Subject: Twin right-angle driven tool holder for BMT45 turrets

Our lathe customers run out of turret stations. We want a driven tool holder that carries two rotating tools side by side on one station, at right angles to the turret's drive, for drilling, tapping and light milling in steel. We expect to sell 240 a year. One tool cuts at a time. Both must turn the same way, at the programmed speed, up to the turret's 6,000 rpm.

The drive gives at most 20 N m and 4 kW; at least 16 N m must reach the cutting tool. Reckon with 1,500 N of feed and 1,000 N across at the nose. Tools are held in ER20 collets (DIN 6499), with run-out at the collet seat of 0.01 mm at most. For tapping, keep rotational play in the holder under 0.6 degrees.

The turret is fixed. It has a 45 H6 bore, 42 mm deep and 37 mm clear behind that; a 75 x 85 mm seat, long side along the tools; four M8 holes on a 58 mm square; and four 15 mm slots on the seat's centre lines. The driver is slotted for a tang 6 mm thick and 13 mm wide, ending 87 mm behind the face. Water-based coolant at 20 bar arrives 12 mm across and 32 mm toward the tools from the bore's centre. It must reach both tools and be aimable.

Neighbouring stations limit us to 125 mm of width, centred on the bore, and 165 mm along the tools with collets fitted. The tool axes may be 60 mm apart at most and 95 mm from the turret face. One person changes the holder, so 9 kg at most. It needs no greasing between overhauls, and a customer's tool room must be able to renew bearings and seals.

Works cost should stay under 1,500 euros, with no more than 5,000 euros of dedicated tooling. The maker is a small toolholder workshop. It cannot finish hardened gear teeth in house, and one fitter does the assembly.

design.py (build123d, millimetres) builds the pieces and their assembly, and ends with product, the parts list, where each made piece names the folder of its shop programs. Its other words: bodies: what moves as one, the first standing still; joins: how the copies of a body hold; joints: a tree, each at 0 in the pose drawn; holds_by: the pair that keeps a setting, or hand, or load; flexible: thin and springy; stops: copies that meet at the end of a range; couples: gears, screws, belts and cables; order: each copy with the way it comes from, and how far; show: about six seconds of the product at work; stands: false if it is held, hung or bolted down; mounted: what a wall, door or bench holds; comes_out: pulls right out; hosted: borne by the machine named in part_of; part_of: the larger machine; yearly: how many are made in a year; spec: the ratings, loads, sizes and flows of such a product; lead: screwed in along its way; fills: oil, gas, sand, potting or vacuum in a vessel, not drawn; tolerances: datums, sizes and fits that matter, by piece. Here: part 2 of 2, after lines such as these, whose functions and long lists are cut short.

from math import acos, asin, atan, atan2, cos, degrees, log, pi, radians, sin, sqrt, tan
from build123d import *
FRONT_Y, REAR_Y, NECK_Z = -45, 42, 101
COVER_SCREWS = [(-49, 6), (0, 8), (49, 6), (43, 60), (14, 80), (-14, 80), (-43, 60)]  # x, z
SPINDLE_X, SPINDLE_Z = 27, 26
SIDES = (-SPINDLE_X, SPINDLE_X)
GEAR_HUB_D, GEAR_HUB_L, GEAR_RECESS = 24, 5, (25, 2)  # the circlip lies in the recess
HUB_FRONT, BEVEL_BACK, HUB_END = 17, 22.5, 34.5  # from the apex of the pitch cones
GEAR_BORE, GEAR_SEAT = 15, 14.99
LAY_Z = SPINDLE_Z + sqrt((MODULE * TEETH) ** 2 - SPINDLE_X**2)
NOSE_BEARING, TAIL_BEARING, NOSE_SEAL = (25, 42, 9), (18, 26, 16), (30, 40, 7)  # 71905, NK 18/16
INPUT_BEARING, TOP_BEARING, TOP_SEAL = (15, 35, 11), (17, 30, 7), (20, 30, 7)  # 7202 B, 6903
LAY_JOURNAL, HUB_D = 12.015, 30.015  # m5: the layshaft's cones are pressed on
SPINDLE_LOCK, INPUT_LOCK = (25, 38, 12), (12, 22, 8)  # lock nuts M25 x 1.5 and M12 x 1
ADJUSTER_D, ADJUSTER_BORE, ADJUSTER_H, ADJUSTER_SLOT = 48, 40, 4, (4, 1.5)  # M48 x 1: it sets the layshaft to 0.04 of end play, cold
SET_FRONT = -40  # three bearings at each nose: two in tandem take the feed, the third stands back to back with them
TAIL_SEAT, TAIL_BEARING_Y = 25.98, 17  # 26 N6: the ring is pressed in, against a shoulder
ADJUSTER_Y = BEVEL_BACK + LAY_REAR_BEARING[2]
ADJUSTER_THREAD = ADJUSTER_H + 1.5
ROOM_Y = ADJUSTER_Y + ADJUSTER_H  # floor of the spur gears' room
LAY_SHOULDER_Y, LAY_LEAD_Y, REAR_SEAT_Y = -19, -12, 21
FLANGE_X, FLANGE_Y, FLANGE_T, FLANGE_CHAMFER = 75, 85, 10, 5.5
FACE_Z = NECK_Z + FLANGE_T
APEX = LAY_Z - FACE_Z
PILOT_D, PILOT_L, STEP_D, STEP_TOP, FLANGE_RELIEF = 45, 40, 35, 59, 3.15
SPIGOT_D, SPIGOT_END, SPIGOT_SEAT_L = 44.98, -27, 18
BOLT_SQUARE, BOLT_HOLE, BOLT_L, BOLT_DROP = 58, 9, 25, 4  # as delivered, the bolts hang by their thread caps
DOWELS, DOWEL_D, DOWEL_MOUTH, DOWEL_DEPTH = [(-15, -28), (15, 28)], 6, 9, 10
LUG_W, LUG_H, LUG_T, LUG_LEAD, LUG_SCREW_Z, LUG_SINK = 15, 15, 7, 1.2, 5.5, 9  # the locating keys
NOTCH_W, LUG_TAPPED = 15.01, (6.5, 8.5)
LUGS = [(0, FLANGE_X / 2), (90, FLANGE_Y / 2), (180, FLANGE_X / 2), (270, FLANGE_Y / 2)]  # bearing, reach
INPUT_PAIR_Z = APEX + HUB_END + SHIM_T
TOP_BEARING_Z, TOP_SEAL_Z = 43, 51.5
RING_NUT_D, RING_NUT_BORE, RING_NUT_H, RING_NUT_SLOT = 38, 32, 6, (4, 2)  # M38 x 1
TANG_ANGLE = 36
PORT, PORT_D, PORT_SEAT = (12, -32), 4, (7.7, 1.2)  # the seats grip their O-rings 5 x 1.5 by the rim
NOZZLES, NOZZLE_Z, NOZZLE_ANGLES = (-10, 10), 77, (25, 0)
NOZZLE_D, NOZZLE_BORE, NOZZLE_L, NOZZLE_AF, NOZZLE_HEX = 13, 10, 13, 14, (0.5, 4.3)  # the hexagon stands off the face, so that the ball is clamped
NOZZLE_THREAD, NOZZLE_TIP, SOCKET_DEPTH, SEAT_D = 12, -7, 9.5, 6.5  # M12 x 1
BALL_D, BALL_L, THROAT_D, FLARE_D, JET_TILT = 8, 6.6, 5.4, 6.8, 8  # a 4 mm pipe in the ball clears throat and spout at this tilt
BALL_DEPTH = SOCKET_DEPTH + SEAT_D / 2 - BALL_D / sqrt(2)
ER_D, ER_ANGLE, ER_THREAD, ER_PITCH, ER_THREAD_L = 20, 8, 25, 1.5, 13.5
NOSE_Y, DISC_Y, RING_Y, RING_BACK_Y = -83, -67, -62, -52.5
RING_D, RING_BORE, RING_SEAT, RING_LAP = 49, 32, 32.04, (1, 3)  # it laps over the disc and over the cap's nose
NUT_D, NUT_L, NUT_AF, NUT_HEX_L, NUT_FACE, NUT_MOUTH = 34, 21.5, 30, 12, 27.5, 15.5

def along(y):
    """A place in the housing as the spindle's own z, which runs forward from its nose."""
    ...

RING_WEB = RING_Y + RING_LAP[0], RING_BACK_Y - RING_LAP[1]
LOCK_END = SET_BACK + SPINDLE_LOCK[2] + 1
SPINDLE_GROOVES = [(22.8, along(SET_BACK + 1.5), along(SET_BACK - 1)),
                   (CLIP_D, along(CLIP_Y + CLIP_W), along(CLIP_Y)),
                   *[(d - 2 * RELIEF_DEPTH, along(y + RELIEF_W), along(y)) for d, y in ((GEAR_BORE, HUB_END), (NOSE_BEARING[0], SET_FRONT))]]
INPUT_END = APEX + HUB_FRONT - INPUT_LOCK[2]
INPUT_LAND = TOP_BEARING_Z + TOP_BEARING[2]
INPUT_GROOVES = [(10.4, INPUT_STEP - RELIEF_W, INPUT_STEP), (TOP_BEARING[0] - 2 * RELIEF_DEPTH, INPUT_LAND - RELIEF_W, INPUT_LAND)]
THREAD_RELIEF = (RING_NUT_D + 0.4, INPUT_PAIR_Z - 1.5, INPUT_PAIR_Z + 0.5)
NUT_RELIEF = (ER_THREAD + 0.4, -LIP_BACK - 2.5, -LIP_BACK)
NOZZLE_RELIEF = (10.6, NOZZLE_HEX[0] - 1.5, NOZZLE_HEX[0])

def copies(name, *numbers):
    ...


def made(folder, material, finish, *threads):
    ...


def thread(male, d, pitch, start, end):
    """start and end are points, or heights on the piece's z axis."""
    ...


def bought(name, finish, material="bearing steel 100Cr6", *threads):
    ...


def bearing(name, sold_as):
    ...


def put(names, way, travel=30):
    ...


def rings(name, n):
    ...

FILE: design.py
def fit(at, size, position=None, ra=0.8):
    return {"at": at, "size": size, "ra": ra, **({"position": position} if position else {})}


def toleranced(datums, *features):
    return {"general": "ISO 2768-mK", "datums": datums, "features": list(features)}


def hinge(name, at, axis):
    return {"name": name, "type": "hinge", "on": "frame", "moves": name, "at": at, "axis": axis}


CASE, ALLOY, COPPER, BLACK = "case-hardening steel 16MnCr5", "alloy steel 42CrMo4", "#a8543c pvd steel", "blackened steel"
FRONT, REAR, ABOVE, BELOW = (0, -1, 0), (0, 1, 0), (0, 0, 1), (0, 0, -1)
BOTH = list(enumerate(SIDES, 1))
OUTWARD = [(round(cos(radians(angle))), round(sin(radians(angle))), 0) for angle, _ in LUGS]

product = {
    "name": "BMT45 twin-spindle right-angle driven tool holder, ER20",
    "yearly": 240,
    "part_of": "CNC lathe turret",
    "stands": False,
    "mounted": ["Shank-1"],
    "pieces": {
        "Housing": made("housing", ALLOY, COPPER, *[thread(False, NOZZLE_THREAD, 1, (x, FRONT_Y, NOZZLE_Z), (x, FRONT_Y + SOCKET_DEPTH - 1.5, NOZZLE_Z)) for x in NOZZLES],
                        thread(False, ADJUSTER_D, 1, (0, ROOM_Y, LAY_Z), (0, ROOM_Y - ADJUSTER_THREAD, LAY_Z))),
        "Rear cover": made("rear_cover", ALLOY, COPPER),
        "Gasket": made("gasket", "rubber NBR", "black rubber"),
        "Shank": made("shank", CASE, BLACK, thread(False, RING_NUT_D, 1, SPIGOT_END, THREAD_RELIEF[1])),
        "Locating key": made("locating_key", CASE, "ground steel"),
        "Input shaft": made("input_shaft", CASE, "ground steel", thread(True, INPUT_LOCK[0], 1, INPUT_END, INPUT_GROOVES[0][1])),
        "Spacer sleeve": made("spacer_sleeve", "steel C45", "bright steel"),
        "Ring nut": made("ring_nut", ALLOY, BLACK, thread(True, RING_NUT_D, 1, 0, RING_NUT_H)),
        "Input bevel gear": made("input_bevel_gear", CASE, "bright steel"),
        "Layshaft bevel gear": made("layshaft_bevel_gear", CASE, "bright steel"),
        "Layshaft": made("layshaft", CASE, "ground steel"),
        "Adjusting ring": made("adjusting_ring", ALLOY, BLACK, thread(True, ADJUSTER_D, 1, 0, ADJUSTER_H)),
        "Input shim": made("input_shim", "steel C45", "ground steel"),
        "Layshaft shim": made("layshaft_shim", "steel C45", "ground steel"),
        "Spur gear": made("spur_gear", CASE, "bright steel"),
        "Spindle": made("spindle", CASE, "ground steel", thread(True, ER_THREAD, ER_PITCH, 0, -ER_THREAD_L), thread(True, SPINDLE_LOCK[0], 1.5, along(LOCK_END), SPINDLE_GROOVES[0][1])),
        "Labyrinth ring": made("labyrinth_ring", "stainless steel 420", "polished steel"),
        "Bearing cap": made("bearing_cap", ALLOY, BLACK),
        "Nozzle": made("nozzle", "brass C360", "nickel", thread(True, NOZZLE_THREAD, 1, NOZZLE_TIP, NOZZLE_RELIEF[1])),
        "Nozzle ball": made("nozzle_ball", "brass C360", "brass"),
        "Collet nut": bought("collet nut ER20 A, DIN 6499, M25 x 1.5, hardened, ground and balanced", BLACK, ALLOY, thread(False, ER_THREAD, ER_PITCH, -NUT_L, NUT_RELIEF[1])),
        # the nose and input bearings are matched sets, which take their preload when their rings are clamped
        **bearing("Nose bearing", "angular contact bearing 71905, 25 x 42 x 9, 25 deg, P4"),
        **bearing("Input bearing", "angular contact bearing 7202, 15 x 35 x 11, 40 deg"),
        **bearing("Front bearing", "taper roller bearing 30201, 12 x 32 x 10.75"),
        **bearing("Rear bearing", "taper roller bearing 32906, 30 x 47 x 12"),
        **bearing("Top bearing", "BEARING 6903"),
        **{f"Tail bearing {part}": bought("machined ring needle bearing NK 18/16, 18 x 26 x 16", "ground steel") for part in ("outer ring", "needles")},
        "Spindle seal": bought("rotary shaft seal 30 x 40 x 7, two opposed PTFE lips, fkm-covered case", "black rubber", "rubber FKM"),
        "Input seal": bought("rotary shaft seal 20 x 30 x 7, type A, fkm", "black rubber", "rubber FKM"),
        "Shank O-ring": bought("ORING 40x3", "#22b8a0 rubber", "rubber FKM"),
        "Spigot O-ring": bought("ORING 41x2.5", "black rubber", "rubber FKM"),
        "Cap O-ring": bought("ORING 39x1.5", "black rubber", "rubber FKM"),
        "Port O-ring": bought("ORING 5x1.5", "black rubber", "rubber FKM"),
        "Spindle lock nut": bought("precision lock nut M25 x 1.5, 38 x 12, radial screws", BLACK, ALLOY, thread(False, SPINDLE_LOCK[0], 1.5, 0, SPINDLE_LOCK[2])),
        "Input lock nut": bought("precision lock nut M12 x 1, 22 x 8, radial screws", BLACK, ALLOY, thread(False, INPUT_LOCK[0], 1, 0, INPUT_LOCK[2])),
        "Ring lock screw, thread lock": bought("set screw with brass tip M4 x 6, socket 2", BLACK, "steel, 45H", thread(True, 4, 0.7, 0.9, 6)),
        "Gear key": bought("square-ended parallel key DIN6885 B 5 x 5 x 14, steel C45", "bright steel", "steel C45"),
        "Layshaft key": bought("square-ended parallel key DIN6885 B 5 x 5 x 28, steel C45", "bright steel", "steel C45"),
        "Circlip": {**bought("retaining ring for a 15 mm shaft, DIN 471", BLACK, "spring steel"), "flexible": True},
        "Mounting bolt": {**bought("collared hexagon bolt M8 x 25, 10 across flats, class 12.9", BLACK, ALLOY, thread(True, 8, 1.25, 0, -BOLT_L)), "hosted": True},
        "Thread cap": bought("soft end cap for M8, 16 long", "black plastic", "TPE"),
        **{name: {"bought": size, "finish": BLACK} for name, size in {
            "Cover screw, thread lock": "ISO4762 M4x12", "Cap screw, thread lock": "ISO4762 M4x10",
            "Flange screw, thread lock": "ISO4762 M5x12", "Key screw, thread lock": "ISO10642 M4x12"}.items()},
        "Gallery plug, thread lock": {"bought": "ISO4026 M5x5", "finish": "stainless steel"},  # the compound seals its thread
        "Plate screw": {"bought": "ISO7380 M2.5x4", "finish": "stainless steel"},
        "Dowel": {"bought": "ISO2338 6x16"},
    },
    "bodies": {
        "frame": ["Housing-1"],
        "input": ["Input shaft-1", "Top bearing inner ring-1", "Spacer sleeve-1", *copies("Input bearing inner ring", 1, 2), "Input shim-1",
                  "Input bevel gear-1", "Gear key-3", "Input lock nut-1"],
        "layshaft": ["Layshaft-1", "Layshaft key-1", "Layshaft bevel gear-1", "Front bearing inner ring-1", "Rear bearing inner ring-1", "Spur gear-3", "Circlip-3"],
        **{f"spindle {n}": [*[f"{name}-{n}" for name in ("Spindle", "Labyrinth ring", "Spindle lock nut", "Tail bearing needles", "Gear key", "Spur gear", "Circlip")],
                            *copies("Nose bearing inner ring", *range(3 * n - 2, 3 * n + 1))] for n, _ in BOTH},
        **{f"nut {n}": [f"Collet nut-{n}"] for n, _ in BOTH},
        **{f"jet {n}": [f"Nozzle ball-{n}"] for n, _ in BOTH},
    },
    "joins": [
        *[[f"{a}-{n}", f"{b}-{n}", "press"] for n, _ in BOTH for a, b in (("Labyrinth ring", "Spindle"), ("Spindle seal", "Bearing cap"))],
        *[[f"{name}-{n}", "Housing-1", "press"] for n, _ in BOTH for name in ("Tail bearing outer ring", "Dowel")],
        *[[f"Thread cap-{n}", f"Mounting bolt-{n}", "press"] for n in (1, 2, 3, 4)],
        ["Input seal-1", "Shank-1", "press"],
        ["Port O-ring-1", "Shank-1", "press"],
        ["Front bearing inner ring-1", "Layshaft-1", "press"],
        ["Rear bearing inner ring-1", "Layshaft bevel gear-1", "press"],
    ],
    "joints": [
        hinge("input", (0, 0, FACE_Z), ABOVE),
        hinge("layshaft", (0, 0, LAY_Z), REAR),
        *[hinge(f"spindle {n}", (x, SET_FRONT, SPINDLE_Z), REAR) for n, x in BOTH],
        *[{"name": f"nut {n}", "type": "screw", "on": f"spindle {n}", "moves": f"nut {n}", "at": (x, NOSE_Y, SPINDLE_Z), "axis": FRONT,
           "pitch": ER_PITCH, "range": [0, 10 * 360], "comes_out": True} for n, x in BOTH],  # 0 is the empty nut, run home; a collet grips from 5.1 to 0.6 mm before it
        *[{"name": f"jet {n}", "type": "ball", "on": "frame", "moves": f"jet {n}", "at": (x, FRONT_Y + BALL_DEPTH, NOZZLE_Z), "axis": FRONT,
           "range": [-JET_TILT, JET_TILT], "holds_by": [f"Nozzle-{n}", f"Nozzle ball-{n}"]}
          for n, x in enumerate(NOZZLES, 1)],
    ],
    "stops": [{"joint": f"nut {n}", "at": 0, "between": [f"Collet nut-{n}", f"Spindle-{n}"]} for n, _ in BOTH],
    "couples": [
        {"follows": "layshaft", "drive": "input", "ratio": -1, "between": ["Layshaft bevel gear-1", "Input bevel gear-1"]},
        *[{"follows": f"spindle {n}", "drive": "layshaft", "ratio": -1, "between": [f"Spur gear-{n}", "Spur gear-3"]} for n, _ in BOTH],
    ],
    "order": [
        {"put": ["Housing-1"]},
        put("Gallery plug, thread lock-1", (-1, 0, 0)),
        *[put(copies("Tail bearing outer ring", n) + copies("Tail bearing needles", n), REAR) for n, _ in BOTH],
        *[step for n, x in BOTH for step in (
            {"group": f"cap {n}", "steps": [{"put": [f"Bearing cap-{n}"]}, put(f"Spindle seal-{n}", FRONT), put(f"Cap O-ring-{n}", REAR)]},
            {"group": f"spindle {n}", "steps": [
                {"put": [f"Spindle-{n}"]},
                put(f"Labyrinth ring-{n}", REAR, 120),
                put(f"@cap {n}", REAR, 120),
                *[put(rings("Nose bearing", k), REAR, 100) for k in range(3 * n - 2, 3 * n + 1)],
                put(f"Spindle lock nut-{n}", REAR, 80)]},
            put(f"@spindle {n}", FRONT, 110),
            put(copies("Cap screw, thread lock", *range(4 * n - 3, 4 * n + 1)), FRONT))],
        put("Layshaft shim-1", REAR, 90),
        put("Front bearing outer ring-1", REAR, 90),
        {"group": "bevel gear", "steps": [{"put": ["Layshaft bevel gear-1"]}, put("Rear bearing inner ring-1", REAR)]},
        {"group": "layshaft", "steps": [
            {"put": ["Layshaft-1"]},
            put("Front bearing inner ring-1", FRONT),
            put("Layshaft key-1", REAR, 40),
            put("@bevel gear", REAR, 45)]},
        put("@layshaft", REAR, 90),
        put("Rear bearing outer ring-1", REAR),
        put("Adjusting ring-1", REAR),
        put("Ring lock screw, thread lock-1", ABOVE),
        {"group": "shank", "steps": [
            {"put": ["Shank-1"]},
            put(rings("Input bearing", 2), BELOW, 40),
            put(rings("Input bearing", 1), BELOW),
            put("Ring nut-1", BELOW),
            put("Spacer sleeve-1", ABOVE, 70),
            put(rings("Top bearing", 1), ABOVE),
            put("Input seal-1", ABOVE),
            put("Input shaft-1", ABOVE, 120),
            put("Input shim-1", BELOW, 40),
            {"put": ["Gear key-3"], "path": [[3.2 * cos(radians(TANG_ANGLE)), 3.2 * sin(radians(TANG_ANGLE)), 0], [0, 0, -40]]},
            put("Input bevel gear-1", BELOW, 40),
            put("Input lock nut-1", BELOW),
            put("Spigot O-ring-1", BELOW, 45),
            put(copies("Mounting bolt", 1, 2, 3, 4), BELOW, 75),
            put(copies("Thread cap", 1, 2, 3, 4), ABOVE)]},
        put("Port O-ring-2", ABOVE),
        {"put": ["@shank"], "path": [[0, 0, 2], [0, 0, 60]], "lead": -240, "at": (0, 0, FACE_Z)},  # the spiral teeth roll into mesh
        put(copies("Dowel", 1, 2), ABOVE),
        put(copies("Flange screw, thread lock", 1, 2, 3, 4), ABOVE),
        put(copies("Gear key", 1, 2), REAR),
        *[put(f"{name}-{n}", REAR) for n in (1, 2, 3) for name in ("Spur gear", "Circlip")],
        put("Gasket-1", REAR),
        put("Rear cover-1", REAR),
        put(copies("Cover screw, thread lock", *range(1, len(COVER_SCREWS) + 1)), REAR),
        *[put(f"{name}-{n}", way) for n, way in enumerate(OUTWARD, 1) for name in ("Locating key", "Key screw, thread lock")],
        put(["Shank O-ring-1", "Port O-ring-1"], ABOVE, 70),
        put(copies("Nozzle ball", 1, 2), FRONT),
        put(copies("Nozzle", 1, 2), FRONT),
        put(copies("Collet nut", 1, 2), FRONT),
        put(copies("Plate screw", 1, 2, 3, 4), (1, 0, 0)),
    ],
    "fills": [{"in": "Housing-1", "of": "grease", "litres": 0.04}],
    "show": [
        {"move": {"nut 1": 1080, "nut 2": 1080}, "seconds": 1},
        {"move": {"nut 1": 0, "nut 2": 0}, "seconds": 1},
        {"move": {"input": 1440}, "seconds": 4, "steady": True},
    ],
    "spec": {
        "rpm": 6000,
        "size": [111, 144, 198],
        "grams": 8100,
        "work": [{"drive": "input", "by": "motor", "out": f"spindle {n}", "travel": 360, "newtons": 18000, "rated": 20000} for n, _ in BOTH],  # one cuts at a time
        "loads": [{"joint": "input", "newton_metres": 20},
                  *[{"on": f"Spindle-{n}", "newtons": newtons, "way": way, "at": (x, NOSE_Y, SPINDLE_Z)} for n, x in BOTH for newtons, way in ((1500, REAR), (1000, ABOVE))]],
        "flows": [{"of": "water-based coolant", "bar": 20, "in": (*PORT, FACE_Z - 2), "out": (x, FRONT_Y - NOZZLE_L + 1, NOZZLE_Z), "bore": PORT_D} for x in NOZZLES],
        "mates": [["Shank-1", "BMT45 shank"], ["Shank-1", "holes 58"],
                  *[[f"Spindle-{n}", "ER20 chuck"] for n, _ in BOTH], *[[f"Collet nut-{n}", "ER20 nut"] for n, _ in BOTH]],
    },
    "tolerances": {
        "Housing": toleranced([(30, 0, NECK_Z), (0, 0, NECK_Z - 5), (*DOWELS[0], NECK_Z - 5)],
                              fit((0, 0, NECK_Z - 5), "H6", 0.02),
                              *[fit((x, y, NECK_Z - 5), "js6", 0.02) for x, y in DOWELS],
                              *[fit((x, SET_FRONT + 5, SPINDLE_Z), "H6", 0.02) for x in SIDES],
                              *[fit((x, TAIL_BEARING_Y + 5, SPINDLE_Z), [-0.004, 0.009], 0.02) for x in SIDES],  # 26 N6
                              *[fit((0, y, LAY_Z), "H6", 0.02) for y in (LAY_SHOULDER_Y - 5, ADJUSTER_Y - 5)]),
        "Shank": toleranced([(26, 0, 0), (PILOT_D / 2, 0, 15), (FLANGE_X / 2 - 3, NOTCH_W / 2, -5)],
                            fit((PILOT_D / 2, 0, 15), "h6", ra=0.4), fit((SPIGOT_D / 2, 0, SPIGOT_END + 4), "js5", 0.01),
                            *[fit((d / 2, 0, z), "H6", 0.01) for d, z in ((INPUT_BEARING[1], INPUT_PAIR_Z + 5), (TOP_BEARING[1], TOP_BEARING_Z + 3))],
                            *[{"at": (x, y, -5), "position": 0.02} for x, y in DOWELS],
                            *[{"at": ((reach - 3) * x - side * y, (reach - 3) * y + side * x, -5), "place": 0.005}  # the flanks of the key notches
                              for (_, reach), (x, y, _) in zip(LUGS, OUTWARD) for side in (-NOTCH_W / 2, NOTCH_W / 2)]),
        "Locating key": toleranced([(LUG_W / 2, 0, -3), (0, 6, -LUG_T)], {"at": (-LUG_W / 2, 0, -3), "place": 0.005}),
        # the collet taper is ground on the finished journals, and runs true to them within 0.005
        "Spindle": toleranced([(-NOSE_BEARING[0] / 2, 0, along(SET_FRONT + 5)), (-14, 0, along(SET_FRONT))],
                              *[fit((-d / 2, 0, along(y)), size, 0.01, 0.2) for d, y, size in (
                                  (NOSE_BEARING[0], SET_FRONT + 5, "js5"), (TAIL_BEARING[0], TAIL_BEARING_Y + 5, "h5"), (NOSE_SEAL[0], SET_FRONT - 10, "h8"))],
                              fit((-GEAR_SEAT / 2, 0, along(HUB_END + 7)), "js5", 0.01), fit((-RING_SEAT / 2, 0, along(sum(RING_WEB) / 2)), "js6")),
        "Input shaft": toleranced([(-INPUT_BEARING[0] / 2, 0, INPUT_PAIR_Z + 10), (-9, 0, INPUT_LAND)],
                                  *[fit((-d / 2, 0, z), "js5", 0.01) for d, z in (
                                      (GEAR_SEAT, APEX + BEVEL_BACK), (INPUT_BEARING[0], INPUT_PAIR_Z + 10), (TOP_BEARING[0], TOP_BEARING_Z + 2))],
                                  fit((-TOP_SEAL[0] / 2, 0, TOP_SEAL_Z + 3), "h8", ra=0.4)),
        "Layshaft": toleranced([(-GEAR_SEAT / 2, 0, HUB_END), (-8.5, 0, HUB_FRONT)],
                               fit((-GEAR_SEAT / 2, 0, HUB_END), "js5"), fit((-LAY_JOURNAL / 2, 0, LAY_SHOULDER_Y - 5), "h5", 0.01)),
        **{name: toleranced([(-GEAR_BORE / 2, 0, HUB_END - 5), (-11, 0, HUB_END)],
                            fit((-GEAR_BORE / 2, 0, HUB_END - 5), "H6"), fit((-HUB_D / 2, 0, HUB_END - 5), "h5", 0.01))
           for name in ("Input bevel gear", "Layshaft bevel gear")},
        "Spur gear": toleranced([(-GEAR_BORE / 2, 0, GEAR_HUB_L), (-10, 0, 0)], fit((-GEAR_BORE / 2, 0, GEAR_HUB_L), "H6")),
    },
}
